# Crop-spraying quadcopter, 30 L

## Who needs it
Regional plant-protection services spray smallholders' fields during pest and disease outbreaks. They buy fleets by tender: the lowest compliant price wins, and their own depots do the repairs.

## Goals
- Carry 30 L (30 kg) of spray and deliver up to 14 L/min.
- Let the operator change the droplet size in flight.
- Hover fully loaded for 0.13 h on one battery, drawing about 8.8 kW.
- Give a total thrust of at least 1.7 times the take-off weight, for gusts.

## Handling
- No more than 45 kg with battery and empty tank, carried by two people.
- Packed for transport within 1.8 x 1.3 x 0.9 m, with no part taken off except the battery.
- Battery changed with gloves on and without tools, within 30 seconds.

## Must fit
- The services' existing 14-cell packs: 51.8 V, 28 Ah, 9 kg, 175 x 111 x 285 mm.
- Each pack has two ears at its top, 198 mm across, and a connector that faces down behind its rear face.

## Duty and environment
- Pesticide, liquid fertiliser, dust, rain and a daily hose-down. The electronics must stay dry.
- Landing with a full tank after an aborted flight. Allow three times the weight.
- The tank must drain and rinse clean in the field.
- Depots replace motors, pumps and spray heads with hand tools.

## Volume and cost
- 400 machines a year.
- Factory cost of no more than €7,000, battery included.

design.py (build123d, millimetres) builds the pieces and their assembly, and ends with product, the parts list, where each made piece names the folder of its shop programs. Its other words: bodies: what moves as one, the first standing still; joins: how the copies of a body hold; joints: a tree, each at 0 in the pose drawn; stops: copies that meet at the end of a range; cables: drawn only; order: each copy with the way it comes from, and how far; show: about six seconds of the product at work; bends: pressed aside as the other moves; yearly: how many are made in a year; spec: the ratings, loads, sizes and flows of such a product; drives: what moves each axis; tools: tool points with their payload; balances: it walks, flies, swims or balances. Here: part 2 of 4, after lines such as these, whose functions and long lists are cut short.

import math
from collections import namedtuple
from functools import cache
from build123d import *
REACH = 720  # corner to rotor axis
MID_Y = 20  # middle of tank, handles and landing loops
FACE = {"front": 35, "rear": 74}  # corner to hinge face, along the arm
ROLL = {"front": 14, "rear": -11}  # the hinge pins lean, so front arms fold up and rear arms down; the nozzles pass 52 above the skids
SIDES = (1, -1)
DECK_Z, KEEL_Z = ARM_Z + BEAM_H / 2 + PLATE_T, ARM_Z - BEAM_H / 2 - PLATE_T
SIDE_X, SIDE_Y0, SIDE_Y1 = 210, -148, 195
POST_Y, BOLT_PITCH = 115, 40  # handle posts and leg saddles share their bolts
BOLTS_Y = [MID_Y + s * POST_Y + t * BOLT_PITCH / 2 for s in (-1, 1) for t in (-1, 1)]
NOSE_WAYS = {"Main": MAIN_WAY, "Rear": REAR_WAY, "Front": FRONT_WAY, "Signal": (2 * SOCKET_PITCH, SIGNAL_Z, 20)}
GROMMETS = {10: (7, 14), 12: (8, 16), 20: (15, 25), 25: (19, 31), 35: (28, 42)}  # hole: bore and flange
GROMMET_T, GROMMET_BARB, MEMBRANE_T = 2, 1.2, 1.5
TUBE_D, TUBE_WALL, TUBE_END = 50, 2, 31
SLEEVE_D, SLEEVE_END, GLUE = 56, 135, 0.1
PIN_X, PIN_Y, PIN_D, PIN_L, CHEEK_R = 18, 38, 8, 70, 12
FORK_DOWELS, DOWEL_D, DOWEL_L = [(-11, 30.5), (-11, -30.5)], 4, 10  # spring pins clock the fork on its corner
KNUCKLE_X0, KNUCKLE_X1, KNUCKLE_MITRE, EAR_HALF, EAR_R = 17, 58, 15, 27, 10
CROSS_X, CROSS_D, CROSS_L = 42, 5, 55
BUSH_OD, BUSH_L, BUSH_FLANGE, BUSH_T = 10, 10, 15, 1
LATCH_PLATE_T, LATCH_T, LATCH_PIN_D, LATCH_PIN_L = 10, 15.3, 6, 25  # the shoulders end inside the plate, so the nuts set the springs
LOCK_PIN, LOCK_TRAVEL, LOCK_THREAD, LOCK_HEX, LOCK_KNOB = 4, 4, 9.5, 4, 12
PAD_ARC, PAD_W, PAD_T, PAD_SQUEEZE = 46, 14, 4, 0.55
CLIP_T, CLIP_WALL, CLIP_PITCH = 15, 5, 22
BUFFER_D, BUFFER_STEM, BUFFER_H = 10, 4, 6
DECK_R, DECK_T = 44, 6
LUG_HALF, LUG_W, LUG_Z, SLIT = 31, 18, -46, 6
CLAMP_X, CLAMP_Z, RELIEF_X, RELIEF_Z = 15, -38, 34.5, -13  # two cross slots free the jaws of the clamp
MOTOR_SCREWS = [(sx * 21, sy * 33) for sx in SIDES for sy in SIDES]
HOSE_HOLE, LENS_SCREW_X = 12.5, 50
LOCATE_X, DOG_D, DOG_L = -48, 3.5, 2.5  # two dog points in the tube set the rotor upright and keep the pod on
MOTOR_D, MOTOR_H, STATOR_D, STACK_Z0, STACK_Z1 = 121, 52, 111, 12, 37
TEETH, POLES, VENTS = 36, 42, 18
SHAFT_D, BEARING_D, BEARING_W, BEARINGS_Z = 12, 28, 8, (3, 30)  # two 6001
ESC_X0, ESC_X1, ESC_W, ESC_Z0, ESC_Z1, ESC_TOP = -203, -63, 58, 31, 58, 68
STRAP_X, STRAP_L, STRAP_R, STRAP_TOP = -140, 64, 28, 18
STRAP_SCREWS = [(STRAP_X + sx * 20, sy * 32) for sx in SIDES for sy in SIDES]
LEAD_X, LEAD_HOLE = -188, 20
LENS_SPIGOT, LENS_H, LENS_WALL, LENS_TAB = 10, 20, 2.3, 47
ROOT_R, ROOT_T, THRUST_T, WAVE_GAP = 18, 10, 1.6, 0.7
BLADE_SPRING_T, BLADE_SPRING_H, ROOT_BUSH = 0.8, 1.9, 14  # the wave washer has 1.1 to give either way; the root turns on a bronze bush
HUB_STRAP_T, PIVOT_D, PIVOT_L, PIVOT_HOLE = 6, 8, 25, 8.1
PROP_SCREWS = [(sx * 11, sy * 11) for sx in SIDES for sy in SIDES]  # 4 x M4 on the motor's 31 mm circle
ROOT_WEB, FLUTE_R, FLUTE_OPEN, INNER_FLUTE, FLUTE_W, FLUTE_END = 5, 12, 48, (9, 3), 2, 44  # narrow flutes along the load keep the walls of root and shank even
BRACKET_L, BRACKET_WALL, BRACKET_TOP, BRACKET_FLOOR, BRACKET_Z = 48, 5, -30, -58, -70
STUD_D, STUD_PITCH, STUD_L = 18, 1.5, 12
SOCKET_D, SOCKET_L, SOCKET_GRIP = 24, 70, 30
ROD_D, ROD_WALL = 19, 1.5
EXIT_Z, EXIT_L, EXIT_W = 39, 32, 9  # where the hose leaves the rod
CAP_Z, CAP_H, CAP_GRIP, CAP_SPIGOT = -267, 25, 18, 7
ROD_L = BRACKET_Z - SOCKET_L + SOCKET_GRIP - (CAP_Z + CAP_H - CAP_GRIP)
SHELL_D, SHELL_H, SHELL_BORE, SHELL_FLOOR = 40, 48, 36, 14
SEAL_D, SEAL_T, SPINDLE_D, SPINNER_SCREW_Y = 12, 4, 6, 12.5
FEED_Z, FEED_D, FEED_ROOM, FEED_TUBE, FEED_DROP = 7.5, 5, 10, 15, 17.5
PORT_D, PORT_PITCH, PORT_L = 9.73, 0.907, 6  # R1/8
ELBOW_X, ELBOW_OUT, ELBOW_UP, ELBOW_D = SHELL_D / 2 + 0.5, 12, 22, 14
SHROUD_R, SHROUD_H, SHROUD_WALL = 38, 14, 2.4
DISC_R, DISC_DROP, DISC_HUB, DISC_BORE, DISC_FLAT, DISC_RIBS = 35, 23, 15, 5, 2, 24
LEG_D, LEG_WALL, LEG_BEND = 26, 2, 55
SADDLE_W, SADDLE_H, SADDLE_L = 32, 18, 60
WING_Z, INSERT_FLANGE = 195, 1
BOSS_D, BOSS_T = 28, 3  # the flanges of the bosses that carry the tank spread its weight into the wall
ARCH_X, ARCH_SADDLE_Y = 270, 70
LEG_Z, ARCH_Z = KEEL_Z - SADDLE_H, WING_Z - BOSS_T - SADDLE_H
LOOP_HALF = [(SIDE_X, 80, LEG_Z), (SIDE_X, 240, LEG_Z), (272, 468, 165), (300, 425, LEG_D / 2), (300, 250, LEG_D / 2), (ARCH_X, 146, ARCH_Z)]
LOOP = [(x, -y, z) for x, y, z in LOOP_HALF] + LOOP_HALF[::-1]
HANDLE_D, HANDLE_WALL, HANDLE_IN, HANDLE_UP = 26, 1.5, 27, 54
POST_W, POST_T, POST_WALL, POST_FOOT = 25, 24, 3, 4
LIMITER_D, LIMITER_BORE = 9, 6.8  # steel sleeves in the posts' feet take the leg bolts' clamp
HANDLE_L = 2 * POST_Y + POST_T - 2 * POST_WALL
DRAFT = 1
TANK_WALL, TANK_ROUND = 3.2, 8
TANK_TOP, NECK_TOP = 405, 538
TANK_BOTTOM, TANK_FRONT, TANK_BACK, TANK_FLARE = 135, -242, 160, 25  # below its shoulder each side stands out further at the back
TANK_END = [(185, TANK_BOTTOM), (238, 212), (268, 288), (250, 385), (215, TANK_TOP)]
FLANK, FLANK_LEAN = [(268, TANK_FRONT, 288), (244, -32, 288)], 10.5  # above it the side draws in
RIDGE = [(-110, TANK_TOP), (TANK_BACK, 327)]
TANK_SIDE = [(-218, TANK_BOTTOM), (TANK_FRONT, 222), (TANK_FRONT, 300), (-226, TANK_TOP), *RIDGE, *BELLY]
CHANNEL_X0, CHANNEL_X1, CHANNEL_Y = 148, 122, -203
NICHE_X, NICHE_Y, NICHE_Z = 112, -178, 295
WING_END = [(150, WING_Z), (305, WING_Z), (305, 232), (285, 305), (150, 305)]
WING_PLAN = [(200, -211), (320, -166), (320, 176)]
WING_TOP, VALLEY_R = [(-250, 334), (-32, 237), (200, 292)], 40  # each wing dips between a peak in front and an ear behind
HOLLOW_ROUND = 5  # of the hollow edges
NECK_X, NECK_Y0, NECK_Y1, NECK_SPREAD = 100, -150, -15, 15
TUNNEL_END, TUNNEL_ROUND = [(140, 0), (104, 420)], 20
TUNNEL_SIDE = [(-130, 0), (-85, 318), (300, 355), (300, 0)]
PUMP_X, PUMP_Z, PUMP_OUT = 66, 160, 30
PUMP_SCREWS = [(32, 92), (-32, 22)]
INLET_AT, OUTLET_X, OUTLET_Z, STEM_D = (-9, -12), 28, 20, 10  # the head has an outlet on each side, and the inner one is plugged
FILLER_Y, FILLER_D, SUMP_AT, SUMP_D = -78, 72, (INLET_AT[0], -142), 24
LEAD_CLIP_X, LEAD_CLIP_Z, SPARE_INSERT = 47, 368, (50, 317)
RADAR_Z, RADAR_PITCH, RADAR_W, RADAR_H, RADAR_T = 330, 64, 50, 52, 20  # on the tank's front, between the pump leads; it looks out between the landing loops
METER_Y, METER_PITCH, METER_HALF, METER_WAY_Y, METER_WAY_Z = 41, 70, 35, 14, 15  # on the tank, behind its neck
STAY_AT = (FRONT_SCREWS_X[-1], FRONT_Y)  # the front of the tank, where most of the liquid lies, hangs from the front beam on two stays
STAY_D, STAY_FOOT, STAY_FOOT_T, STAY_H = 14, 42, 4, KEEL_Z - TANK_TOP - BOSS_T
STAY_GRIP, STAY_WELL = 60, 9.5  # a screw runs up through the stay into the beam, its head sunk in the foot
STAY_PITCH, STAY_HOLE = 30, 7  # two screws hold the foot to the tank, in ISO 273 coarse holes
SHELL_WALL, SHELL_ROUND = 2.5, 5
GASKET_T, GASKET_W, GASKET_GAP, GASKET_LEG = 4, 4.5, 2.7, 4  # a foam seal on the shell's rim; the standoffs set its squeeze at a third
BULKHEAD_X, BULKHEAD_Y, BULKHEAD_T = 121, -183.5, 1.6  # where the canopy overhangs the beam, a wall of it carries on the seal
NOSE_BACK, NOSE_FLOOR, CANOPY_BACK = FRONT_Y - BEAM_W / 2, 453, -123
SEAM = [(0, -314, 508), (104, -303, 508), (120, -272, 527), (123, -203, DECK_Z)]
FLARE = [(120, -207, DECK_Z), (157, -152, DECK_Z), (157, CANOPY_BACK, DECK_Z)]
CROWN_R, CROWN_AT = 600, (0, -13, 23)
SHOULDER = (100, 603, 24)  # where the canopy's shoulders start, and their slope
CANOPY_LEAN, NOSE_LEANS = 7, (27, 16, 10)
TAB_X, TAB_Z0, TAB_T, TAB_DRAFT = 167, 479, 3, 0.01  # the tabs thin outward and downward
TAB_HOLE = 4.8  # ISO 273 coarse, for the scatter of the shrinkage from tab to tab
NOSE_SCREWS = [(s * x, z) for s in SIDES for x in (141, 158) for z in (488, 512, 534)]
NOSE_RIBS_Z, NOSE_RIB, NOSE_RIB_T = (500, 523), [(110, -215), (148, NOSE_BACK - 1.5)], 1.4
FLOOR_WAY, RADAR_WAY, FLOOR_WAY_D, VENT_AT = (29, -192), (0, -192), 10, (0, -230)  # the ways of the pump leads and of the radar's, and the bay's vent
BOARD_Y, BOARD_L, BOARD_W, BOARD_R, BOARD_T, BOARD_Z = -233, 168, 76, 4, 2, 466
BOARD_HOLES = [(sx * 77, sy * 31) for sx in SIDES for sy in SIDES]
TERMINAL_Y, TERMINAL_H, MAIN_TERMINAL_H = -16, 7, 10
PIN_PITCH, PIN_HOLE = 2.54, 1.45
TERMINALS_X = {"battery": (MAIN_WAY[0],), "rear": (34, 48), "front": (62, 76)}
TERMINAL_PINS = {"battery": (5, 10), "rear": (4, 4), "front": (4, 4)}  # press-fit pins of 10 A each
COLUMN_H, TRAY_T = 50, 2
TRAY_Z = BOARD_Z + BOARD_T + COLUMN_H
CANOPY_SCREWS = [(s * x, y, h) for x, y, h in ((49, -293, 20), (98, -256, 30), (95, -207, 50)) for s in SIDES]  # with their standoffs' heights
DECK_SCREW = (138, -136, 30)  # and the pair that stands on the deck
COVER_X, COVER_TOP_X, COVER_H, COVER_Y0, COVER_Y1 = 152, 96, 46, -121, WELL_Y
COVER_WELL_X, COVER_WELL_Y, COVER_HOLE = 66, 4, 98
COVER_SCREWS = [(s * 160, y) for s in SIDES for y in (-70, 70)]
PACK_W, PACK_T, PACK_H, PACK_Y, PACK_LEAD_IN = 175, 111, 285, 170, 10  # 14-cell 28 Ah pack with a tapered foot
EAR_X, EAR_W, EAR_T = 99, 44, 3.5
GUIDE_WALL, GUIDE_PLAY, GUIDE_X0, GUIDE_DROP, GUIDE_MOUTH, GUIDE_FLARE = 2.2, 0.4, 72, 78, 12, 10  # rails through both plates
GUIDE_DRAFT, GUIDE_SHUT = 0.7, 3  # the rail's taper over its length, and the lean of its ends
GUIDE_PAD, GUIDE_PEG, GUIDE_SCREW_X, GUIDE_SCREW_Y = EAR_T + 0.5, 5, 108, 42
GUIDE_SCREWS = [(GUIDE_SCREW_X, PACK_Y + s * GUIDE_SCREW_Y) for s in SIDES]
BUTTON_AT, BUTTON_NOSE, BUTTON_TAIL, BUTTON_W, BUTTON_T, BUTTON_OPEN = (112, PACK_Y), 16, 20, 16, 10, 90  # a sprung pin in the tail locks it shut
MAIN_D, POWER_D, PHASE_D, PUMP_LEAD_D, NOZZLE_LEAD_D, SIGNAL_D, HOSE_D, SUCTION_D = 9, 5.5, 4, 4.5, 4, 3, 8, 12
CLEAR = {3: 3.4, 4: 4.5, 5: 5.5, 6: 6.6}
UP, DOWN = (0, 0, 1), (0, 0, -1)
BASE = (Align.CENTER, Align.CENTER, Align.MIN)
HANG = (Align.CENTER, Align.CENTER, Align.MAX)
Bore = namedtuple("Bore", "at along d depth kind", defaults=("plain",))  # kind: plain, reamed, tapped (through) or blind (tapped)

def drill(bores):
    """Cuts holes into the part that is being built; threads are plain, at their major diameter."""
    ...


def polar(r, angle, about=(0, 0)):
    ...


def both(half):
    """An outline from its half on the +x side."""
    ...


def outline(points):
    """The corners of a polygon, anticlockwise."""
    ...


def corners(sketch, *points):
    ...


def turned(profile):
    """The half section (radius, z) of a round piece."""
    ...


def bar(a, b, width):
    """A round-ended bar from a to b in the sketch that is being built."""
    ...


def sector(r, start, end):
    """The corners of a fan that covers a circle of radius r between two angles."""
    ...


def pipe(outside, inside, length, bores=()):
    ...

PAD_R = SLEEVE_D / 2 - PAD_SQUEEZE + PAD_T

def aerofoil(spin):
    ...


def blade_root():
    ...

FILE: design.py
def root_flutes(side):
    with BuildPart() as flutes:
        with BuildSketch(Plane.XY.offset(side * ROOT_WEB / 2)):
            Circle(FLUTE_R + FLUTE_W / 2)
            Circle(FLUTE_R - FLUTE_W / 2, mode=Mode.SUBTRACT)
            Polygon(*outline(sector(FLUTE_R, -FLUTE_OPEN, FLUTE_OPEN)), align=None, mode=Mode.SUBTRACT)  # the ring is open toward the blade
            for s in SIDES:
                for x, y in (polar(FLUTE_R, FLUTE_OPEN), INNER_FLUTE):
                    bar((x, s * y), (FLUTE_END, s * y), FLUTE_W)
        extrude(amount=ROOT_T, dir=(0, 0, side))
    return flutes.part


def blade(spin):
    with BuildPart() as part:
        add(aerofoil(spin))
        add(blade_root())
        add([root_flutes(s) for s in SIDES], mode=Mode.SUBTRACT)
        Cylinder(ROOT_BUSH / 2, ROOT_T, mode=Mode.SUBTRACT)
    return part.part


def make_anticlockwise_blade():
    return blade(1)


def make_clockwise_blade():
    return blade(-1)


# ---- Nozzle
def bracket_section():
    """One ear only, so that the bolts close the mount's jaws and bend nothing else."""
    inside, half = -LUG_W / 2, 15
    with BuildSketch() as section:
        Polygon(*outline([(-half, BRACKET_Z), (half, BRACKET_Z), (half, BRACKET_FLOOR), (-STUD_D / 2 - 1, BRACKET_FLOOR), (-STUD_D / 2 - 1, BRACKET_FLOOR + 4), (inside, BRACKET_FLOOR + 6),
                          (inside, BRACKET_TOP), (inside - BRACKET_WALL, BRACKET_TOP), (inside - BRACKET_WALL, BRACKET_FLOOR + 8), (-half, BRACKET_FLOOR + 5)]), align=None)
        fillet(section.vertices(), 0.8)
    return section.sketch


BRACKET_BORES = [Bore((0, 0, BRACKET_Z), UP, STUD_D, BRACKET_FLOOR - BRACKET_Z + 1, "tapped"),
                 *(Bore((s * CLAMP_X, -LUG_W / 2 - BRACKET_WALL, CLAMP_Z), (0, 1, 0), CLEAR[5], BRACKET_WALL + 1) for s in SIDES)]


def make_nozzle_bracket():
    with BuildPart() as bracket:
        extrude(Plane.YZ * bracket_section(), BRACKET_L / 2, both=True)
        drill(BRACKET_BORES)
    return bracket.part


ROD_SEAT = (ROD_D + GLUE) / 2
SOCKET_OUTSIDE = [(STUD_D / 2 - 1, STUD_L), (STUD_D / 2, STUD_L - 1), (STUD_D / 2, 2.5), (STUD_D / 2 - 1.1, 2.5), (STUD_D / 2 - 1.1, 0),
                  (SOCKET_D / 2, 0), (SOCKET_D / 2, 1 - SOCKET_L), (SOCKET_D / 2 - 1, -SOCKET_L)]


def make_rod_socket():
    with BuildPart() as socket:
        revolve(turned([*SOCKET_OUTSIDE, (ROD_SEAT, -SOCKET_L), (ROD_SEAT, SOCKET_GRIP - SOCKET_L), (HOSE_HOLE / 2, SOCKET_GRIP - SOCKET_L), (HOSE_HOLE / 2, STUD_L)]), Axis.Z)
    return socket.part


def make_drop_rod():
    with BuildPart() as rod:
        add(pipe(ROD_D, ROD_D - 2 * ROD_WALL, ROD_L))
        with BuildSketch(Plane.YZ):
            with Locations((0, EXIT_Z)):
                SlotOverall(EXIT_L, EXIT_W, rotation=90)
        extrude(amount=ROD_D, mode=Mode.SUBTRACT)
    return rod.part


CAP_RIM = SHELL_D / 2 + 1
CAP_OUTSIDE = [(SOCKET_D / 2 - 0.5, CAP_H), (SOCKET_D / 2, CAP_H - 0.5), (SOCKET_D / 2, CAP_H - 8), (CAP_RIM, 3), (CAP_RIM, 0),
               (SHELL_BORE / 2 - 0.05, 0), (SHELL_BORE / 2 - 0.05, 0.5 - CAP_SPIGOT), (SHELL_BORE / 2 - 0.55, -CAP_SPIGOT)]
CAP_BORE = ROD_D - 2 * ROD_WALL
CAP_THREADS = [Bore((0, s * SHELL_BORE / 2, -CAP_SPIGOT / 2), (0, -s, 0), 3, (SHELL_BORE - CAP_BORE) / 2 + 1, "tapped") for s in SIDES]


def make_nozzle_cap():
    with BuildPart() as cap:
        revolve(turned([*CAP_OUTSIDE, (CAP_BORE / 2, -CAP_SPIGOT), (CAP_BORE / 2, CAP_H - CAP_GRIP), (ROD_SEAT, CAP_H - CAP_GRIP), (ROD_SEAT, CAP_H)]), Axis.Z)
        drill(CAP_THREADS)
    return cap.part


SHELL_HOLES = [*(Bore((0, s * SHELL_D / 2, SHELL_H - CAP_SPIGOT / 2), (0, -s, 0), CLEAR[3], 6) for s in SIDES),
               *(Bore((0, s * SPINNER_SCREW_Y, 0), UP, CLEAR[3], SHELL_FLOOR + 1) for s in SIDES),
               Bore((SHELL_D / 2, 0, FEED_Z), (-1, 0, 0), PORT_D, PORT_L + 1, "blind"), Bore((SHELL_D / 2, 0, FEED_Z), (-1, 0, 0), FEED_D, SHELL_D / 2 - 2),
               Bore((-SHELL_D / 2, 0, SHELL_FLOOR + 2), (1, 0, 0), 2.5, 6)]  # the last is a drain


SEAL_SEAT = [(SEAL_D / 2 + 0.4, SHELL_FLOOR), (SEAL_D / 2, SHELL_FLOOR - 0.4), (SEAL_D / 2, SHELL_FLOOR - SEAL_T)]


def make_nozzle_shell():
    with BuildPart() as shell:
        revolve(turned([(FEED_ROOM / 2, 0), (SHELL_D / 2, 0), (SHELL_D / 2, SHELL_H), (SHELL_BORE / 2, SHELL_H), (SHELL_BORE / 2, SHELL_FLOOR), *SEAL_SEAT, (FEED_ROOM / 2, SHELL_FLOOR - SEAL_T)]), Axis.Z)
        drill(SHELL_HOLES)
    return shell.part


SHROUD_HOLES = [Bore((0, s * SPINNER_SCREW_Y, 0), DOWN, CLEAR[3], SHROUD_WALL) for s in SIDES]


def make_nozzle_shroud():
    r, w, tube = SHROUD_R, SHROUD_WALL, FEED_TUBE / 2
    with BuildPart() as shroud:
        revolve(turned([(tube - 0.3, 0), (r - 7, 0), (r - 0.4, -5), (r, -SHROUD_H), (r - w, -SHROUD_H), (r - w - 0.3, -6.3), (r - 8, -w),
                        (tube + 1.7, -w), (tube + 1.4, -FEED_DROP), (tube, -FEED_DROP)]), Axis.Z)
        drill(SHROUD_HOLES)
    return shroud.part


def flatted(d, flat):
    with BuildSketch() as section:
        Circle(d / 2)
        with Locations((flat, 0)):
            Rectangle(d, d, align=(Align.MIN, Align.CENTER), mode=Mode.SUBTRACT)
    return section.sketch


DISC_RIM = 4


def make_spray_disc():
    with BuildPart() as disc:
        revolve(turned([(0, 0), (DISC_R - 8, 0), (DISC_R, DISC_RIM), (DISC_R - 0.2, DISC_RIM + 1.6), (DISC_R - 1, DISC_RIM + 1.6), (DISC_R - 8.5, 2.2), (5.5, 2.2), (5.2, DISC_HUB), (0, DISC_HUB)]), Axis.Z)
        with BuildSketch(Plane.XY.offset(DISC_RIM + 3)):
            with PolarLocations(DISC_R - 4, DISC_RIBS):
                Rectangle(5.5, 1.2)
        ribs = extrude(amount=-DISC_RIM - 2, mode=Mode.PRIVATE)
        add(ribs & revolve(turned([(0, 1), (DISC_R - 8, 1), (DISC_R - 1, DISC_RIM + 0.5), (DISC_R - 1, DISC_RIM + 3), (DISC_R - 8, 3.6), (0, 3.6)]), Axis.Z, mode=Mode.PRIVATE))
        extrude(flatted(DISC_BORE + 0.4, DISC_FLAT + 0.2), DISC_HUB, taper=0.6, mode=Mode.SUBTRACT)
    return disc.part


# ---- Landing loops and handles
LOOP_HOLES = [*(Bore((SIDE_X, y - MID_Y, LEG_Z - LEG_D / 2), UP, CLEAR[6], LEG_D) for y in BOLTS_Y),
              *(Bore((ARCH_X, s * ARCH_SADDLE_Y + t * BOLT_PITCH / 2, ARCH_Z - LEG_D / 2), UP, CLEAR[6], LEG_D) for s in SIDES for t in SIDES),
              *(Bore((LOOP_HALF[3][0], s * (LOOP_HALF[3][1] + LOOP_HALF[4][1]) / 2, 0), UP, 4, LEG_WALL + 2) for s in SIDES)]  # the last two are drains


def make_landing_loop():
    with BuildPart() as loop:
        with BuildLine() as path:
            FilletPolyline(*LOOP, radius=LEG_BEND)
        with BuildSketch(Plane(LOOP[0], z_dir=(0, -1, 0))):
            Circle(LEG_D / 2)
            Circle(LEG_D / 2 - LEG_WALL, mode=Mode.SUBTRACT)
        sweep(path=path.wire())
        drill(LOOP_HOLES)
    return loop.part


def saddle_section():
    with BuildSketch() as section:
        Polygon(*outline(both([(SADDLE_W / 2, 1), (SADDLE_W / 2, SADDLE_H - 7), (SADDLE_W / 2 - 6, SADDLE_H)])), align=None)
        fillet(section.vertices(), 1)
        Circle(LEG_D / 2, mode=Mode.SUBTRACT)
    return section.sketch


SADDLE_HOLES = [Bore((s * BOLT_PITCH / 2, 0, SADDLE_H), DOWN, CLEAR[6], 8) for s in SIDES]


def make_leg_saddle():
    with BuildPart() as saddle:
        extrude(Plane.YZ * saddle_section(), SADDLE_L / 2, both=True)
        drill(SADDLE_HOLES)
    return saddle.part


POST_HOLES = [Bore((0, 0, POST_T / 2 + s * BOLT_PITCH / 2), (0, 1, 0), LIMITER_D, POST_FOOT + 1) for s in SIDES]


def handle_post(side):
    """Open toward the handle at z = 0; side -1 is the other hand."""
    eye, half, boss = (-side * HANDLE_IN, HANDLE_UP), POST_W / 2, HANDLE_D / 2 + POST_WALL + 0.5

    def leg(inset, foot):
        edge = [(half - inset, foot), (half - inset, HANDLE_UP - 8 - inset / 2), (-6 - inset / 2, HANDLE_UP + 12 - inset), (-HANDLE_IN, HANDLE_UP + 14 - inset),
                (-HANDLE_IN, HANDLE_UP - 14 + inset), (inset - half, HANDLE_UP - 22 + inset / 2), (inset - half, foot)]
        return outline([(side * x, y) for x, y in edge])

    with BuildPart() as post:
        with BuildSketch() as body:
            Polygon(*leg(0, -2), align=None)
            fillet([v for v in body.vertices() if v.Y > 10 and abs(v.X) < HANDLE_IN - 1], 6)
        extrude(amount=POST_T, taper=DRAFT)
        with Locations(eye):
            Cone(boss + 0.2, boss - 0.2, POST_T, align=BASE)
        split(bisect_by=Plane.XZ, keep=Keep.BOTTOM)
        for root, z in ((POST_T, POST_T / 2 + BOLT_PITCH / 2 + 7), (0, POST_T / 2 - BOLT_PITCH / 2 - 7)):
            with BuildSketch(Plane.XY.offset(root)):
                Rectangle(POST_W - 1, POST_FOOT, align=(Align.CENTER, Align.MIN))
            with BuildSketch(Plane.XY.offset(z)):
                Rectangle(POST_W - 4, POST_FOOT - abs(z - root) * 0.01, align=(Align.CENTER, Align.MIN))
            loft()
        with BuildSketch() as pocket:
            Polygon(*leg(POST_WALL, POST_FOOT), align=None)
            with Locations(eye):
                Circle(boss - 0.5, mode=Mode.SUBTRACT)
            fillet(pocket.vertices(), 1.5)
        extrude(amount=POST_T - POST_WALL, taper=DRAFT, mode=Mode.SUBTRACT)
        with Locations(eye):
            Cone(HANDLE_D / 2 + 0.4, HANDLE_D / 2 + 0.16, POST_T - POST_WALL, align=BASE, mode=Mode.SUBTRACT)
        drill(POST_HOLES)
    return post.part


def make_handle_post():
    return handle_post(1)


def make_mirrored_handle_post():
    return handle_post(-1)


def make_handle_tube():
    return pipe(HANDLE_D, HANDLE_D - 2 * HANDLE_WALL, HANDLE_L)


CATCH_BORES = [Bore((0, 0, BUTTON_T), DOWN, LATCH_PIN_D + 0.2, BUTTON_T), Bore((BUTTON_TAIL, 0, BUTTON_T), DOWN, 6, BUTTON_T, "tapped")]


def make_battery_catch():
    with BuildPart() as catch:
        with BuildSketch():
            bar((BUTTON_TAIL, 0), (-BUTTON_NOSE, 0), BUTTON_W)
        extrude(amount=BUTTON_T)
        drill(CATCH_BORES)
    return catch.part


def well(levels):
    """The pack's outline, grown at each height by so much sideways and so much fore and aft."""
    with BuildPart() as room:
        for z, wider, deeper in levels:
            with BuildSketch(Plane.XY.offset(z)):
                RectangleRounded(PACK_W + 2 * wider, PACK_T + 2 * deeper, 7 + deeper)
        loft(ruled=True)
    return room.part


GUIDE_TOP = GUIDE_PLAY + GUIDE_DRAFT
GUIDE_INSIDE = [(-GUIDE_DROP, GUIDE_PLAY, GUIDE_PLAY), (0, GUIDE_TOP, GUIDE_TOP), (GUIDE_MOUTH, GUIDE_FLARE, GUIDE_TOP + 1)]
GUIDE_ENDS = Plane((GUIDE_X0, 0, 0), z_dir=(1, 0, math.tan(math.radians(GUIDE_SHUT))))


def make_battery_guide():
    """A channel round one end of the pack, with a flared mouth and a pad for the catch; the origin is the well's middle, on the deck."""
    pivot, half, out, notch = BUTTON_AT[0], BUTTON_W / 2, GUIDE_TOP + GUIDE_WALL, EAR_W / 2 + 4
    with BuildPart() as guide:
        add(well([(-GUIDE_DROP, GUIDE_PLAY + GUIDE_WALL, GUIDE_PLAY + GUIDE_WALL), (0, out, out)]))
        add(well([(0, GUIDE_FLARE + 2.5, out), (GUIDE_MOUTH, GUIDE_FLARE + 2.2, out - 0.15)]))
        with BuildSketch() as pad:
            Polygon(*outline([(x, s * y) for s in SIDES for x, y in [(PACK_W / 2, 49), (pivot + 3, 49), (pivot + BUTTON_TAIL + half, 16)][::s]]), align=None)
            fillet([v for v in pad.vertices() if v.X > pivot], 5)
        extrude(amount=GUIDE_PAD, taper=DRAFT)
        with Locations((pivot + half + GUIDE_PEG / 2, -half - GUIDE_PEG / 2, GUIDE_PAD)):
            Cone(GUIDE_PEG / 2, GUIDE_PEG / 2 - 0.1, BUTTON_T - 3, align=BASE)  # the catch stops on this peg, shut and open
        add(well(GUIDE_INSIDE), mode=Mode.SUBTRACT)
        with BuildSketch(Plane.XY.offset(-0.5)):
            Rectangle(2 * (EAR_X + 1.2), 2 * notch)
        extrude(amount=2 * GUIDE_MOUTH, taper=-2, mode=Mode.SUBTRACT)
        for s in SIDES:  # the mouth is cored out from below
            for z, wide in ((0, 5), (GUIDE_MOUTH / 2, 1.2)):
                with BuildSketch(Plane.XY.offset(z)):
                    with Locations((PACK_W / 2 + GUIDE_FLARE - 0.03 * z, s * (notch + 15))):
                        Rectangle(wide, 23 - 0.1 * z, align=(Align.MAX, Align.CENTER))
            loft(mode=Mode.SUBTRACT)
        split(bisect_by=GUIDE_ENDS)
        split(bisect_by=Plane((GUIDE_X0, 0, 0), z_dir=(1, 0, -math.tan(math.radians(DRAFT)))))
        drill([Bore((pivot, 0, 0), UP, CLEAR[6], GUIDE_PAD), Bore((pivot + BUTTON_TAIL, 0, 0), UP, CLEAR[4], GUIDE_PAD),
               *(Bore((x, y - PACK_Y, 0), UP, CLEAR[4], GUIDE_PAD) for x, y in GUIDE_SCREWS)])
    return guide.part


# ---- Tank
def grown(points, by):
    with BuildSketch() as flat:
        Polygon(*outline(points), align=None)
        offset(amount=by, kind=Kind.INTERSECTION)
    return flat.sketch


@cache
def tank_core():
    """The facets of the tank's body, moved in by the radius of its edges."""
    r, far, hollow = TANK_ROUND, 400, TANK_ROUND + HOLLOW_ROUND
    with BuildPart() as tunnel:
        extrude(Plane.XZ * grown(both(TUNNEL_END), r), far, both=True)
        extrude(Plane.YZ * grown(TUNNEL_SIDE, r), far, both=True, mode=Mode.INTERSECT)
        fillet(tunnel.edges(), r + TUNNEL_ROUND)
    with BuildPart() as core:
        loft([Plane.XZ.offset(-y) * grown(both([(x + more, z) for x, z in TANK_END]), -r) for y, more in ((TANK_FRONT, 0), (TANK_BACK, TANK_FLARE))], ruled=True)
        extrude(Plane.YZ * grown(TANK_SIDE, -r), far, both=True, mode=Mode.INTERSECT)
        trim(FLANK, [FLANK_LEAN], r)
        extrude(grown(both([(CHANNEL_X0 + 5, -250), (CHANNEL_X1, CHANNEL_Y)]), r), 2 * far, mode=Mode.SUBTRACT)
        niche = extrude(Plane.YZ * grown([(-250, 0), (NICHE_Y, 0), (NICHE_Y, NICHE_Z - 15), (-250, NICHE_Z + 28)], r), NICHE_X + r, both=True, mode=Mode.PRIVATE)
        add([niche.solid().fillet(hollow, niche.edges()), tunnel.part], mode=Mode.SUBTRACT)
        for z, wider, longer in ((TANK_TOP - 50, NECK_SPREAD, NECK_SPREAD), (NECK_TOP - r, 0, -5)):
            with BuildSketch(Plane.XY.offset(z)):
                with Locations((0, (NECK_Y0 + NECK_Y1) / 2)):
                    Rectangle(2 * (NECK_X - r + wider), NECK_Y1 - NECK_Y0 + 2 * (longer - r))
        loft()
    return core.part.solid()


@cache
def wing_core():
    r, far = TANK_ROUND, 400
    with BuildPart() as wing:
        extrude(Plane.XZ * grown(WING_END, -r), far, both=True)
        extrude(grown(both(WING_PLAN), -r), far, mode=Mode.INTERSECT)
        with BuildSketch(Plane.YZ) as side:
            add(grown([(WING_TOP[0][0], 0), *WING_TOP, (WING_TOP[-1][0], 0)], -r))
            fillet(corners(side, WING_TOP[1]), VALLEY_R)
        extrude(amount=far, mode=Mode.INTERSECT)
    return wing.part.solid()


@cache
def tank_form(inset=0):
    body, wing = (core.offset_3d([], TANK_ROUND - inset, kind=Kind.ARC) for core in (tank_core(), wing_core()))
    with BuildPart() as form:
        add([body, wing, wing.mirror(Plane.YZ)])
        roots = form.edges().filter_by(lambda e: e.center().Z < WING_END[-1][1] + 1 and abs(e.center().X) > WING_END[0][0] - 1)
        roots = [e for e in roots if all(skin.distance_to((abs((e @ 0.5).X), (e @ 0.5).Y, (e @ 0.5).Z)) < 0.001 for skin in (body.shell(), wing.shell()))]
        collar = [e for e in form.edges().filter_by(GeomType.LINE) if abs((e @ 0).Z - TANK_TOP + inset) + abs((e @ 1).Z - TANK_TOP + inset) < 0.01 and abs(e.center().X) < 1 and e.center().Y > -190]
        fillet(roots + collar, HOLLOW_ROUND + inset)
    return form.part.solid()


RIDGE_SLOPE = (RIDGE[0][1] - RIDGE[1][1]) / (RIDGE[1][0] - RIDGE[0][0])
METER_SEAT = Plane((0, METER_Y, TANK_TOP - RIDGE_SLOPE * (METER_Y - RIDGE[0][0])), x_dir=(1, 0, 0), z_dir=(0, RIDGE_SLOPE, 1))
WING_INSERTS = [((sx * ARCH_X, s * ARCH_SADDLE_Y + t * BOLT_PITCH / 2, WING_Z), DOWN) for sx in SIDES for s in SIDES for t in SIDES]
STAY_INSERTS = [((sx * STAY_AT[0], STAY_AT[1] - MID_Y + s * STAY_PITCH / 2, TANK_TOP), UP) for sx in SIDES for s in SIDES]
PUMP_INSERTS = [((s * PUMP_X + x, NICHE_Y, PUMP_Z + z), (0, -1, 0)) for s in SIDES for x, z in PUMP_SCREWS]
CLIP_INSERTS = [((s * LEAD_CLIP_X + 9, CHANNEL_Y, LEAD_CLIP_Z), (0, -1, 0)) for s in SIDES]
RADAR_INSERTS = [((s * RADAR_PITCH / 2, CHANNEL_Y, RADAR_Z), (0, -1, 0)) for s in SIDES]
FRONT_INSERTS = [*PUMP_INSERTS, *CLIP_INSERTS, *RADAR_INSERTS, ((SPARE_INSERT[0], CHANNEL_Y, SPARE_INSERT[1]), (0, -1, 0))]
METER_INSERTS = [((s * METER_PITCH / 2, METER_Y, METER_SEAT.origin.Z), tuple(METER_SEAT.z_dir)) for s in SIDES]
INSERT_OD = {6: 10, 4: 7}
TANK_HOLES = [*(Bore(at, tuple(-v for v in out), INSERT_OD[m], TANK_WALL + 2) for m, some in ((6, WING_INSERTS + STAY_INSERTS), (4, FRONT_INSERTS + METER_INSERTS)) for at, out in some),
              Bore((*SUMP_AT, TANK_BOTTOM), UP, SUMP_D, TANK_WALL + 2)]


def make_tank():
    with BuildPart() as tank:
        add(tank_form(0))
        add(tank_form(TANK_WALL), mode=Mode.SUBTRACT)
        drill([*TANK_HOLES, Bore((0, FILLER_Y, NECK_TOP), DOWN, FILLER_D, TANK_WALL + 2)])
    return tank.part


STAY_OUTSIDE = [(STAY_D / 2, 0), (STAY_D / 2, STAY_FOOT_T + 2 - STAY_H), (STAY_D / 2 + 2, STAY_FOOT_T - STAY_H), (STAY_FOOT / 2, STAY_FOOT_T - STAY_H), (STAY_FOOT / 2, -STAY_H)]
STAY_HOLES = [Bore((0, s * STAY_PITCH / 2, -STAY_H), UP, STAY_HOLE, STAY_FOOT_T) for s in SIDES]


def make_tank_stay():
    with BuildPart() as stay:
        revolve(turned([(0, 0), *STAY_OUTSIDE, (0, -STAY_H)]), Axis.Z)
        drill([Bore((0, 0, 0), DOWN, CLEAR[5], STAY_H), Bore((0, 0, -STAY_H), UP, STAY_WELL, STAY_H - STAY_GRIP), *STAY_HOLES])
    return stay.part


# ---- Nose and covers
def facet(a, b, lean, inset):
    """The plane through the seam from a to b that leans in by so many degrees upward (downward if negative); its normal points out."""
    run = Vector(b) - Vector(a)
    out = Vector(run.Y, -run.X, 0).normalized()
    normal = run.cross(Vector(0, 0, 1) - out * math.tan(math.radians(lean))).normalized()
    return Plane(Vector(a) - normal * inset, z_dir=normal)


def trim(points, leans, inset):
    """Cuts the part that is being built back to the facets along a seam, on both sides."""
    for a, b, lean in zip(points, points[1:], leans):
        split(bisect_by=facet(a, b, lean, inset), keep=Keep.BOTTOM)
        split(bisect_by=facet((-b[0], *b[1:]), (-a[0], *a[1:]), lean, inset), keep=Keep.BOTTOM)


def under_seam(rise=0, reach=400):
    """All that lies below the canopy's lower edge, or so much higher."""
    with BuildPart() as part:
        with BuildSketch(Plane.YZ):
            with Locations((0, rise)):
                Polygon(*outline([(-reach, SEAM[1][2]), *(p[1:] for p in SEAM[1:]), (0, DECK_Z), (0, DECK_Z - reach / 2), (-reach, DECK_Z - reach / 2)]), align=None)
        extrude(amount=reach, both=True)
    return part.part


def canopy_form(inset):
    parts = []
    for points in (SEAM, FLARE):
        with BuildPart() as part:
            with Locations((0, -240, 495)):
                Box(400, 240, 140, align=BASE)
            with Locations(CROWN_AT):
                Sphere(CROWN_R - inset, rotation=(0, 90, 180), mode=Mode.INTERSECT)
            trim(points, [CANOPY_LEAN] * 3, inset)
            split(bisect_by=facet(FLARE[-1], (0, CANOPY_BACK, DECK_Z), 2, inset), keep=Keep.BOTTOM)
            x, z, slope = SHOULDER
            trim([(x, -400, z), (x, 0, z)], [90 - slope], inset)
            if points is FLARE:
                split(bisect_by=Plane.XZ.offset(-FLARE[0][1] + 8), keep=Keep.BOTTOM)
        parts.append(part.part)
    form = (parts[0] + parts[1]).solid()
    return form.fillet(SHELL_ROUND - inset, [e for e in form.edges() if e.center().Z > SEAM[0][2]])


CANOPY_SEATS = [*((x, y, TRAY_Z + TRAY_T + h) for x, y, h in CANOPY_SCREWS), *((s * DECK_SCREW[0], DECK_SCREW[1], DECK_Z + DECK_SCREW[2]) for s in SIDES)]


def make_canopy():
    with BuildPart() as bosses:
        with Locations(*CANOPY_SEATS):
            Cone(5.2, 6, 30, align=BASE)
        for z, half in ((DECK_Z, BULKHEAD_T / 2), (DECK_Z + 55, BULKHEAD_T / 2 + 0.5)):
            with BuildSketch(Plane.XY.offset(z)):
                for s, mode in zip(SIDES, (Mode.ADD, Mode.SUBTRACT)):
                    with Locations((0, BULKHEAD_Y + s * half)):
                        RectangleRounded(2 * (BULKHEAD_X + s * half), 80, 2 + s * half, align=(Align.CENTER, Align.MAX), mode=mode)
                split(bisect_by=Plane.XZ.offset(-SEAM[-1][1]), keep=Keep.BOTTOM)
        loft()
        add(canopy_form(1), mode=Mode.INTERSECT)
    with BuildPart() as canopy:
        add(canopy_form(0))
        add(canopy_form(SHELL_WALL), mode=Mode.SUBTRACT)
        add(under_seam(), mode=Mode.SUBTRACT)
        add(bosses.part)
        with Locations(*((x, y, z + SHELL_WALL) for x, y, z in CANOPY_SEATS)):
            Cone(3.2, 3.9, 30, align=BASE, mode=Mode.SUBTRACT)
        drill([Bore(at, UP, CLEAR[3], SHELL_WALL) for at in CANOPY_SEATS])
    return canopy.part


def nose_form(inset):
    with BuildPart() as part:
        with Locations((0, NOSE_BACK, NOSE_FLOOR + inset)):
            Box(400, 200, DECK_Z - NOSE_FLOOR + 5, align=(Align.CENTER, Align.MAX, Align.MIN))
        trim(SEAM, [-lean for lean in NOSE_LEANS], inset)
        fillet([e for e in part.edges() if e.center().Z < DECK_Z and e.center().Y < NOSE_BACK - 5], SHELL_ROUND - inset)
        if inset:
            split(bisect_by=facet((100, NOSE_BACK, DECK_Z), (0, NOSE_BACK, DECK_Z), -0.6, inset), keep=Keep.BOTTOM)
    return part.part


NOSE_HOLES = [*(Bore((x, NOSE_BACK, z), (0, -1, 0), TAB_HOLE, TAB_T + 0.5) for x, z in NOSE_SCREWS),
              *(Bore((s * x, NOSE_BACK, z), (0, -1, 0), GROMMETS[d][1] - 1, 4) for x, z, d in NOSE_WAYS.values() for s in SIDES)]  # these grip the grommets' flanges
FLOOR_HOLES = [Bore((*at, NOSE_FLOOR), UP, FLOOR_WAY_D, SHELL_WALL) for at in (*both([FLOOR_WAY]), RADAR_WAY, VENT_AT)]


def tab_face(x, z):
    return NOSE_BACK - TAB_T - TAB_DRAFT * (TAB_X - abs(x) + z - DECK_Z)


def rib_edge(side, z):
    """The free edge of a rib between the shell's flank and its tab; the normal points out."""
    a, b = (Vector(side * x, y, z) for x, y in NOSE_RIB)
    return Plane((a + b) / 2, x_dir=b - a, z_dir=(b - a).cross(Vector(0, 0, side)))

def make_nose_shell():
    with BuildPart() as ribs:
        with BuildSketch(*(rib_edge(s, z) for s in SIDES for z in NOSE_RIBS_Z)):
            Rectangle(math.dist(*NOSE_RIB), NOSE_RIB_T)
        extrude(amount=-25, taper=-0.8)
        split(bisect_by=Plane.XZ.offset(1 - NOSE_BACK))
    with BuildPart() as shell:
        add(nose_form(0))
        for z, end in ((TAB_Z0, TAB_X - 2), (DECK_Z, TAB_X)):
            with BuildSketch(Plane.XY.offset(z)):
                Polygon(*outline(both([(100, tab_face(100, z)), (end, tab_face(end, z)), (end, NOSE_BACK)])), align=None)
        loft()
        add(ribs.part)
        add(nose_form(SHELL_WALL), mode=Mode.SUBTRACT)
        add(under_seam(-GASKET_GAP), mode=Mode.INTERSECT)
        with Locations(*((x, BOARD_Y + y, NOSE_FLOOR + SHELL_WALL) for x, y in BOARD_HOLES)):
            Cone(4.2, 4, BOARD_Z - NOSE_FLOOR - SHELL_WALL, align=BASE)
            Cylinder(2, BOARD_Z - NOSE_FLOOR - SHELL_WALL, align=BASE, mode=Mode.SUBTRACT)
        drill(NOSE_HOLES + FLOOR_HOLES)
    return shell.part


def make_nose_gasket():
    """At its free height; its leg lies inside the shell."""
    with BuildPart() as rim:
        add(nose_form(0))
        add(canopy_form(0.2), mode=Mode.INTERSECT)
        add(under_seam(-GASKET_GAP), mode=Mode.SUBTRACT)
    with BuildPart() as gasket:
        add(nose_form(SHELL_WALL))
        add(under_seam(-GASKET_GAP - GASKET_LEG), mode=Mode.SUBTRACT)
        add(rim.part)
        add(nose_form(GASKET_W), mode=Mode.SUBTRACT)
        add(under_seam(GASKET_T - GASKET_GAP), mode=Mode.INTERSECT)
    return gasket.part


def cover_form(inset):
    run = COVER_X - COVER_TOP_X
    with BuildPart() as part:
        with Locations((0, 0, -1)):
            Box(400, 400, COVER_H + 1 - inset, align=BASE)
        trim([(0, COVER_Y0, 0), (COVER_X, COVER_Y0, 0), (COVER_X, COVER_Y1 - 22, 0), (COVER_X - 40, COVER_Y1, 0)], [2, math.degrees(math.atan2(run, COVER_H)), 35], inset)
        split(bisect_by=facet((100, COVER_Y1, 0), (0, COVER_Y1, 0), 22, inset), keep=Keep.BOTTOM)
        fillet([e for e in part.edges() if e.center().Z > 1], SHELL_ROUND - inset)
        split(bisect_by=Plane.XY)
        for z, less in ((SHELL_WALL - inset, 2), (COVER_H + 1, 0)):
            with BuildSketch(Plane.XY.offset(z)):
                with Locations((0, COVER_WELL_Y - less + inset)):
                    RectangleRounded(2 * (COVER_WELL_X - less + inset), 200, 6 + inset, align=(Align.CENTER, Align.MAX))
        loft(mode=Mode.SUBTRACT)
    return part.part


def make_tank_cover():
    with BuildPart() as cover:
        add(cover_form(0))
        with BuildSketch():
            with Locations(*((x - math.copysign(4, x), y) for x, y in COVER_SCREWS)):
                RectangleRounded(22, 18, 4)
        extrude(amount=SHELL_WALL, taper=3)
        add(cover_form(SHELL_WALL), mode=Mode.SUBTRACT)
        drill([Bore((0, MID_Y + FILLER_Y, 0), UP, COVER_HOLE, SHELL_WALL), *(Bore((x, y, 0), UP, CLEAR[4], SHELL_WALL) for x, y in COVER_SCREWS)])
    return cover.part


TRAY_WAYS, TRAY_WAY_Y = [(0, 22), (52, 42), (-52, 42)], -199  # the middle and the length of each slot for leads


def make_electronics_tray():
    with BuildPart() as tray:
        with BuildSketch() as flat:
            Polygon(*outline(both([(58, -300), (105, -272), (105, NOSE_BACK - 6)])), align=None)
            fillet(flat.vertices(), 5)
            with Locations(*((x, y) for x, y, _ in CANOPY_SCREWS), *((x, BOARD_Y + y) for x, y in BOARD_HOLES)):
                Circle(CLEAR[3] / 2, mode=Mode.SUBTRACT)
            for x, length in TRAY_WAYS:
                with Locations((x, TRAY_WAY_Y)):
                    SlotOverall(length, 14, mode=Mode.SUBTRACT)
        extrude(amount=TRAY_T)
    return tray.part


def make_power_board():
    with BuildPart() as board:
        with BuildSketch():
            RectangleRounded(BOARD_L, BOARD_W, BOARD_R)
            with Locations(*BOARD_HOLES):
                Circle(1.6, mode=Mode.SUBTRACT)
            for kind, places in TERMINALS_X.items():
                with Locations(*((s * x, TERMINAL_Y) for s in SIDES for x in places)):
                    with GridLocations(PIN_PITCH, PIN_PITCH, *TERMINAL_PINS[kind]):
                        Circle(PIN_HOLE / 2, mode=Mode.SUBTRACT)
        extrude(amount=BOARD_T)
    return board.part


# ---- Standard parts
CAP_HEAD = {3: 5.5, 4: 7, 5: 8.5, 6: 10}
ROUND_HEAD = {3: 5.7, 4: 7.6, 5: 9.5, 6: 10.5}
KEY = {3: 2.5, 4: 3, 5: 4, 6: 5}
LOCK_NUT = {4: (7, 3.2, 5), 5: (8, 4.7, 6.2), 6: (10, 5.2, 7)}  # across flats, height of the hexagon, height in all
SHOULDER_SCREW = {6: (5, 9.5, 3.86, 2.4, 10, 4.5, 3), 8: (6, 11, 4.58, 2.6, 13, 5.5, 4)}  # thread, its length, neck, its length, head, its height, key


def headed(profile, key):
    top = max(z for _, z in profile)
    with BuildPart() as screw:
        revolve(turned(profile), Axis.Z)
        with BuildSketch(Plane.XY.offset(top)):
            RegularPolygon(key / 2, 6, major_radius=False)
        extrude(amount=-0.5 * key, mode=Mode.SUBTRACT)
    return screw.part


def shank(m, length):
    return [(0, -length), (0.39 * m, -length), (m / 2, 0.12 * m - length), (m / 2, 0)]


def make_cap_screw(m, length):
    r = CAP_HEAD[m] / 2
    return headed([*shank(m, length), (r, 0), (r, 0.9 * m), (0.9 * r, m), (0, m)], KEY[m])


def make_button_screw(m, length):
    r = ROUND_HEAD[m] / 2
    return headed([*shank(m, length), (r, 0), (r, 0.08 * m), (0.9 * r, 0.22 * m), (0.42 * r, 0.55 * m), (0, 0.55 * m)], 0.6 * m)


def make_tapping_screw(d, length):
    r = 0.95 * d
    return headed([(0, -length), (0.1 * d, -length), (d / 2, 0.8 * d - length), (d / 2, 0), (r, 0), (r, 0.48 * d), (0.65 * r, 0.83 * d), (0, 0.83 * d)], 0.6 * d)


def make_shoulder_screw(d, length):
    m, thread, neck, relief, head, high, key = SHOULDER_SCREW[d]
    return headed([*shank(m, thread)[:3], (m / 2, -relief), (neck / 2, -relief), (neck / 2, 0), (d / 2 - 0.2, 0), (d / 2 - 0.01, 0.2), (d / 2 - 0.01, length),
                   (head / 2, length), (head / 2, length + high - 0.4), (head / 2 - 0.4, length + high), (0, length + high)], key)


def make_lock_nut(m):
    flats, hexagon, high = LOCK_NUT[m]
    with BuildPart() as nut:
        with BuildSketch():
            RegularPolygon(flats / 2, 6, major_radius=False)
        extrude(amount=hexagon)
        Cylinder(0.46 * flats, high, align=BASE)
        Cylinder(m / 2, high, align=BASE, mode=Mode.SUBTRACT)
    return nut.part


def make_ring(bore, outside, thickness):
    return pipe(outside, bore, thickness)


def make_round(profile):
    with BuildPart() as part:
        revolve(turned(profile), Axis.Z)
    return part.part


def make_hinge_bush():
    r, low = BUSH_OD / 2, BUSH_T - BUSH_L
    return make_round([(PIN_D / 2 + 0.02, low), (r - 0.3, low), (r, low + 0.8), (r, 0), (BUSH_FLANGE / 2, 0), (BUSH_FLANGE / 2, BUSH_T), (PIN_D / 2 + 0.02, BUSH_T)])


def make_blade_bush():
    r, bore = ROOT_BUSH / 2 - 0.03, PIVOT_D / 2 + 0.02
    return make_round([(bore + 0.3, 0), (r - 0.3, 0), (r, 0.5), (r, ROOT_T), (bore + 0.3, ROOT_T), (bore, ROOT_T - 0.3), (bore, 0.3)])


def make_dowel(d, length):
    return make_round([(0, 0), (d / 2 - 0.5, 0), (d / 2, 0.5), (d / 2, length - 0.5), (d / 2 - 0.5, length), (0, length)])


def make_jaw_pad():
    """A flat strip, bent as it lies in the jaw."""
    with BuildPart() as pad:
        with BuildSketch():
            Circle(PAD_R)
            Circle(PAD_R - PAD_T, mode=Mode.SUBTRACT)
            Polygon(*outline(sector(PAD_R, -PAD_ARC / 2, PAD_ARC / 2)), align=None, mode=Mode.INTERSECT)
        extrude(amount=PAD_W / 2, both=True)
    return pad.part


def make_lock_body():
    with BuildPart() as body:
        revolve(turned([*shank(6, LOCK_THREAD), (0, 0)]), Axis.Z)
        with BuildSketch():
            RegularPolygon(4, 6, major_radius=False)
        extrude(amount=LOCK_HEX)
        Cylinder(LOCK_PIN / 2 + 0.03, 4 * LOCK_THREAD, mode=Mode.SUBTRACT)
    return body.part


def make_lock_pin():
    r, tip, low, knob = LOCK_PIN / 2, -LOCK_THREAD - LOCK_TRAVEL, LOCK_HEX + 0.3, LOCK_KNOB / 2
    return make_round([(0, tip), (r - 0.3, tip), (r, tip + 0.3), (r, low), (knob - 2, low), (knob - 2, low + 5), (knob, low + 8), (knob, low + 10), (knob - 2, low + 12), (0, low + 12)])


def make_clip_buffer():
    r = BUFFER_STEM / 2
    return make_round([(0, -CLIP_WALL), (r + 0.2, -CLIP_WALL), (r + 0.2, 0), (BUFFER_D / 2, 0), (BUFFER_D / 2 - 0.8, BUFFER_H), (0, BUFFER_H)])


def make_grommet(hole, t=GROMMET_T, pierced=None):
    """The panel's outer face lies on z = 0; the inner lip is a cone, since a beam can't be reached from inside."""
    (bore, flange), r, top = GROMMETS[hole], hole / 2, GROMMET_T
    with BuildPart() as grommet_:
        revolve(turned([(bore / 2, top), (flange / 2 - 0.6, top), (flange / 2, top - 0.6), (flange / 2, 0), (r, 0), (r, -t), (r + GROMMET_BARB, -t), (r - 0.5, -t - top), (bore / 2, -t - top)]), Axis.Z)
        if pierced is not None:
            with Locations((0, 0, top)):
                Cylinder(bore / 2, MEMBRANE_T, align=HANG)
            drill([Bore((x, y, top), DOWN, d, MEMBRANE_T) for x, y, d in pierced])
    return grommet_.part


def make_end_bush(bore, length):
    r, t = bore / 2, GROMMET_T
    return make_round([(r - t, t - 0.8), (r - t + 0.8, t), (r + 1.5, t), (r + 1.5, 0), (r + 0.2, 0), (r + 0.2, 1 - length), (r - 0.6, -length), (r - t, -length)])


def make_spring_pin():
    r = DOWEL_D / 2
    with BuildPart() as pin:
        revolve(turned([(r - 0.8, 0), (r - 0.4, 0), (r, -0.75), (r, 0.75 - DOWEL_L), (r - 0.4, -DOWEL_L), (r - 0.8, -DOWEL_L)]), Axis.Z)
        with Locations((0, -r, 0)):
            Box(0.5, DOWEL_D, DOWEL_L, align=HANG, mode=Mode.SUBTRACT)
    return pin.part


def make_dog_screw():
    """Its shoulder lies on z = 0."""
    return headed([(0, -DOG_L), (DOG_D / 2 - 0.3, -DOG_L), (DOG_D / 2, 0.3 - DOG_L), (DOG_D / 2, 0), (2.1, 0), (2.5, 0.4), (2.5, 6 - DOG_L), (0, 6 - DOG_L)], 2.5)


def make_wave_washer():
    """At its working height; it stands 3 high when free."""
    rise = (BLADE_SPRING_H - BLADE_SPRING_T) / 2
    rims = [Edge.make_spline([(*polar(d / 2, a), rise * (1 + math.cos(math.radians(3 * a)))) for a in range(0, 360, 10)], periodic=True) for d in (8.4, 15)]
    with BuildPart() as washer:
        extrude(Face.make_surface_from_curves(*rims), BLADE_SPRING_T, dir=UP)
    return washer.part


def make_heat_insert():
    return make_round([(1.5, 0), (2, 0), (2, -4), (1.5, -4)])


INSERT_L = {6: 16, 4: 12}


def make_tank_insert(m):
    r, length = INSERT_OD[m] / 2, INSERT_L[m]
    rim, high = (BOSS_D / 2, BOSS_T) if m == 6 else (r + 5, INSERT_FLANGE)
    return make_round([(m / 2, high), (rim, high), (rim, 0), (r, 0), (r, -length), (0, -length), (0, 2 - length), (m / 2, 2 - length)])


def make_standoff(high, stud=0):
    with BuildPart() as post:
        with BuildSketch():
            RegularPolygon(2.75, 6, major_radius=False)
        extrude(amount=high)
        drill([Bore((0, 0, high), DOWN, 3, 8), *([] if stud else [Bore((0, 0, 0), UP, 3, 8)])])
        if stud:
            Cylinder(1.5, stud, align=HANG)
    return post.part


# ---- Units that are bought
def tube_length(end):
    return REACH + TUBE_END - FACE[end] - KNUCKLE_X0


def make_arm_tube(end):
    """z runs from the root; x is up, y across."""
    pin = math.radians(ROLL[end])
    pins = [Bore((TUBE_D / 2 * math.cos(pin), s * TUBE_D / 2 * math.sin(pin), CROSS_X - KNUCKLE_X0), (-math.cos(pin), -s * math.sin(pin), 0), CROSS_D, TUBE_D) for s in SIDES]
    ways = [Bore((s * TUBE_D / 2, 0, tube_length(end) - TUBE_END + x), (-s, 0, 0), d, 6) for s, x, d in ((1, LEAD_X, LEAD_HOLE), (-1, 0, HOSE_HOLE + 2))]
    dogs = [Bore((0, s * TUBE_D / 2, tube_length(end) - TUBE_END + LOCATE_X), (0, -s, 0), DOG_D + 0.1, 4) for s in SIDES]
    with BuildPart() as tube:
        add(pipe(TUBE_D, TUBE_D - 2 * TUBE_WALL, tube_length(end)))
        chamfer([e for e in tube.edges().filter_by(GeomType.CIRCLE) if e.radius > TUBE_D / 2 - 0.1], 0.5)
        drill([*pins, *dogs, *ways[:2 if end == "rear" else 1]])
    return tube.part


FOOT_H, FOOT_THREAD, PROP_THREAD = 8, 7, 10


def make_motor_base():
    seat, top = BEARING_D / 2, BEARINGS_Z[1] + BEARING_W
    with BuildPart() as base:
        revolve(turned([(seat, 0), (DECK_R, 0), (DECK_R, 3), (MOTOR_D / 2 - 1, 3), (MOTOR_D / 2 - 1, 5), (DECK_R, 5), (DECK_R, FOOT_H), (35, FOOT_H), (35, 4), (seat + 3, 4), (seat + 3, top), (seat, top),
                        (seat, BEARINGS_Z[1]), (seat - 1.5, BEARINGS_Z[1]), (seat - 1.5, BEARINGS_Z[0] + BEARING_W), (seat, BEARINGS_Z[0] + BEARING_W)]), Axis.Z)
        with BuildSketch():
            with PolarLocations(DECK_R + 7.5, 12):
                RectangleRounded(8, 18, 3)
        extrude(amount=FOOT_H, mode=Mode.SUBTRACT)
        drill([Bore((x, y, 0), UP, 4, FOOT_THREAD) for x, y in MOTOR_SCREWS])
    return base.part


def make_motor_stator():
    r = STATOR_D / 2
    with BuildPart() as stator:
        with BuildSketch(Plane.XY.offset(STACK_Z0)):
            Circle(r)
            with PolarLocations(r, TEETH):
                Rectangle(6, 2.4, mode=Mode.SUBTRACT)
            with PolarLocations(29, 6):
                Circle(9, mode=Mode.SUBTRACT)
            Circle(BEARING_D / 2 + 3, mode=Mode.SUBTRACT)
        extrude(amount=STACK_Z1 - STACK_Z0)
        revolve(turned([(42, STACK_Z0 - 1), (44, STACK_Z0 - 3), (50, STACK_Z0 - 3), (52, STACK_Z0 - 1), (52, STACK_Z1 + 2), (50, STACK_Z1 + 4), (44, STACK_Z1 + 4), (42, STACK_Z1 + 2)]), Axis.Z)  # windings
    return stator.part


def make_motor_bearing():
    with BuildPart() as bearing:
        revolve(turned([(SHAFT_D / 2, 0), (8.5, 0), (8.5, 0.6), (12, 0.6), (12, 0), (BEARING_D / 2, 0), (BEARING_D / 2, BEARING_W), (12, BEARING_W), (12, BEARING_W - 0.6),
                        (8.5, BEARING_W - 0.6), (8.5, BEARING_W), (SHAFT_D / 2, BEARING_W)]), Axis.Z)
    return bearing.part


def make_motor_bell():
    r, shaft, inner = MOTOR_D / 2, SHAFT_D / 2 - 0.01, BEARINGS_Z[1] + BEARING_W
    with BuildPart() as bell:
        revolve(turned([(0, 1), (8.5, 1), (8.5, BEARINGS_Z[0]), (shaft, BEARINGS_Z[0]), (shaft, inner), (8.5, inner), (8.5, inner + 2), (21, inner + 2), (21, MOTOR_H - 4), (r - 2, MOTOR_H - 6),
                        (r - 2, 6), (r - 1, 6), (r, 8), (r, MOTOR_H - 5), (r - 1.5, MOTOR_H - 3.5), (26, MOTOR_H), (shaft, MOTOR_H), (shaft, MOTOR_H + 5.5), (shaft - 0.5, MOTOR_H + 6), (0, MOTOR_H + 6)]), Axis.Z)
        with BuildSketch(Plane.XY.offset(MOTOR_H - 13)):
            with PolarLocations(r - 1, VENTS):
                Rectangle(6, 16)
        extrude(amount=6.5, mode=Mode.SUBTRACT)
        drill([Bore((x, y, MOTOR_H), DOWN, 4, PROP_THREAD) for x, y in PROP_SCREWS])
    return bell.part


def make_motor_magnets():
    r = MOTOR_D / 2 - 2
    with BuildPart() as magnets:
        with BuildSketch(Plane.XY.offset(STACK_Z0)):
            Circle(r)
            Circle(STATOR_D / 2 + 0.6, mode=Mode.SUBTRACT)
            with PolarLocations(STATOR_D / 2, POLES):
                Rectangle(4, 1.4, mode=Mode.SUBTRACT)
        extrude(amount=STACK_Z1 - STACK_Z0)
    return magnets.part


ESC_EAR_Z, ESC_THREAD, ESC_SEAM_Z, ESC_LID_PITCH = STRAP_TOP + 2, 10, 37, 50


def make_speed_controller():
    half = ESC_W / 2
    with BuildPart() as case:
        with Locations((ESC_X0, 0, ESC_Z0)):
            Box(ESC_X1 - ESC_X0, ESC_W, ESC_Z1 - ESC_Z0, align=(Align.MIN, Align.CENTER, Align.MIN))
        chamfer(case.edges().filter_by(Axis.Z), 6)
        crest = both([(half - 2, ESC_Z1), (half - 10, ESC_TOP)])
        for x, length in [*((ESC_X0 + 7 + 7.5 * k, 3) for k in range(9)), (ESC_X0 + 76, 36), (ESC_X0 + 117, 5)]:
            with BuildSketch(Plane.YZ.offset(x)):
                Polygon(*outline(crest), align=None)
            extrude(amount=length)
        with Locations((STRAP_X, 0, ESC_EAR_Z)):
            Box(STRAP_L, 2 * STRAP_SCREWS[0][1] + 9, ESC_Z0 - ESC_EAR_Z + 3, align=BASE)
        Cylinder(TUBE_D / 2, -2 * ESC_X0, rotation=(0, 90, 0), mode=Mode.SUBTRACT)
        with Locations((LEAD_X, 0, ESC_Z0)):
            Cylinder(LEAD_HOLE / 2 - 0.2, 8, align=HANG)
        for s in SIDES:  # the lid's seam and its screws
            with Locations(((ESC_X0 + ESC_X1) / 2, s * half, ESC_SEAM_Z)):
                Box(ESC_X1 - ESC_X0, 1, 0.6, mode=Mode.SUBTRACT)
            with Locations(*(Plane((STRAP_X + t * ESC_LID_PITCH / 2, s * half, ESC_SEAM_Z + 4), z_dir=(0, s, 0)) for t in SIDES)):
                Cone(2.85, 1.6, 1.6, align=BASE)
        drill([Bore((x, y, ESC_EAR_Z), UP, 4, ESC_THREAD) for x, y in STRAP_SCREWS])
    return case.part


def make_lamp_module():
    r = TUBE_D / 2 - LENS_WALL - 0.35
    return make_round([(0, -0.6), (r, -0.6), (r, 1), (15, 1), (17, 11), (15.5, 11), (6, 4), (4, 7), (0, 8)])


SPINNER_D, SPINNER_L = 35, 26


def make_nozzle_motor():
    with BuildPart() as case:
        Cylinder(SPINNER_D / 2, SPINNER_L, align=BASE)
        chamfer(case.edges().group_by(Axis.Z)[-1], 1.5)
        drill([Bore((0, 0, 0), UP, SPINDLE_D + 0.04, SPINNER_L - 4), *(Bore((0, s * SPINNER_SCREW_Y, 0), UP, 3, 5) for s in SIDES)])
    return case.part


DISC_SEAT = -SHELL_FLOOR - DISC_DROP  # underside of the disc, from the motor's face


def make_nozzle_spindle():
    with BuildPart() as spindle:
        with Locations((0, 0, DISC_SEAT + DISC_HUB)):
            Cylinder(SPINDLE_D / 2, SPINNER_L - 4 - DISC_SEAT - DISC_HUB, align=BASE)
        extrude(Plane.XY.offset(DISC_SEAT + 0.5) * flatted(DISC_BORE, DISC_FLAT), DISC_HUB)
        with Locations((0, 0, DISC_SEAT + 0.5)):
            Cylinder(2, 7, align=HANG)
    return spindle.part


def make_elbow(stem, hexagon=0):
    """The stem goes in along -x; the hose comes from above."""
    r = ELBOW_D / 2
    with BuildPart() as elbow:
        with Locations(Plane.YZ):
            Cylinder(stem / 2, PORT_L, align=HANG)
            Cylinder(r - 1.5, ELBOW_OUT, align=BASE)
        if hexagon:
            with BuildSketch(Plane.YZ):
                RegularPolygon(hexagon / 2, 6, major_radius=False)
            extrude(amount=4)
        with Locations((ELBOW_OUT, 0, 0)):
            add(make_round([(0, 0.5 - r), (r - 2, 0.5 - r), (r, 2.5 - r), (r, ELBOW_UP - 3), (r - 2, ELBOW_UP - 3), (r - 2, ELBOW_UP - 1.5), (r - 1, ELBOW_UP - 1.5), (r - 1, ELBOW_UP), (0, ELBOW_UP)]))
        drill([Bore((-PORT_L, 0, 0), (1, 0, 0), FEED_D, PORT_L + ELBOW_OUT), Bore((ELBOW_OUT, 0, ELBOW_UP), DOWN, FEED_D + 1, ELBOW_UP + 3), Bore((ELBOW_OUT, 0, ELBOW_UP), DOWN, HOSE_D, 16)])
    return elbow.part


def make_pump():
    """Upright, with its head at z = 0 and its foot plate toward +y."""
    foot = PUMP_OUT - INSERT_FLANGE
    with BuildPart() as pump:
        revolve(turned([(0, 0), (24, 0), (27, 4), (27, 26), (24, 26), (24, 30), (27, 30), (27, 44), (25, 44), (25, 50), (28.5, 52), (28.5, 60), (26, 60), (26, 64), (28.5, 64), (28.5, 74),
                        (20, 79), (20, 97), (18, 99), (0, 99)]), Axis.Z)
        with PolarLocations(28, 4, start_angle=45):
            Cylinder(4.5, 48, align=BASE)
        with Locations((0, foot, 12)):
            Box(76, 3, 88, align=(Align.CENTER, Align.MAX, Align.MIN))
            Box(30, 12, 66, align=(Align.CENTER, Align.MAX, Align.MIN))
        with Locations((*INLET_AT, 0)):
            Cylinder(7, 8, align=HANG)
        with Locations((0, 0, OUTLET_Z)):
            Cylinder(7, 2 * OUTLET_X, rotation=(0, 90, 0))
        drill([*(Bore((x, foot, z), (0, -1, 0), CLEAR[4], 3) for x, z in PUMP_SCREWS), Bore((*INLET_AT, -8), UP, STEM_D, 14),
               *(Bore((s * OUTLET_X, 0, OUTLET_Z), (-s, 0, 0), STEM_D, PORT_L + 2) for s in SIDES)])
    return pump.part
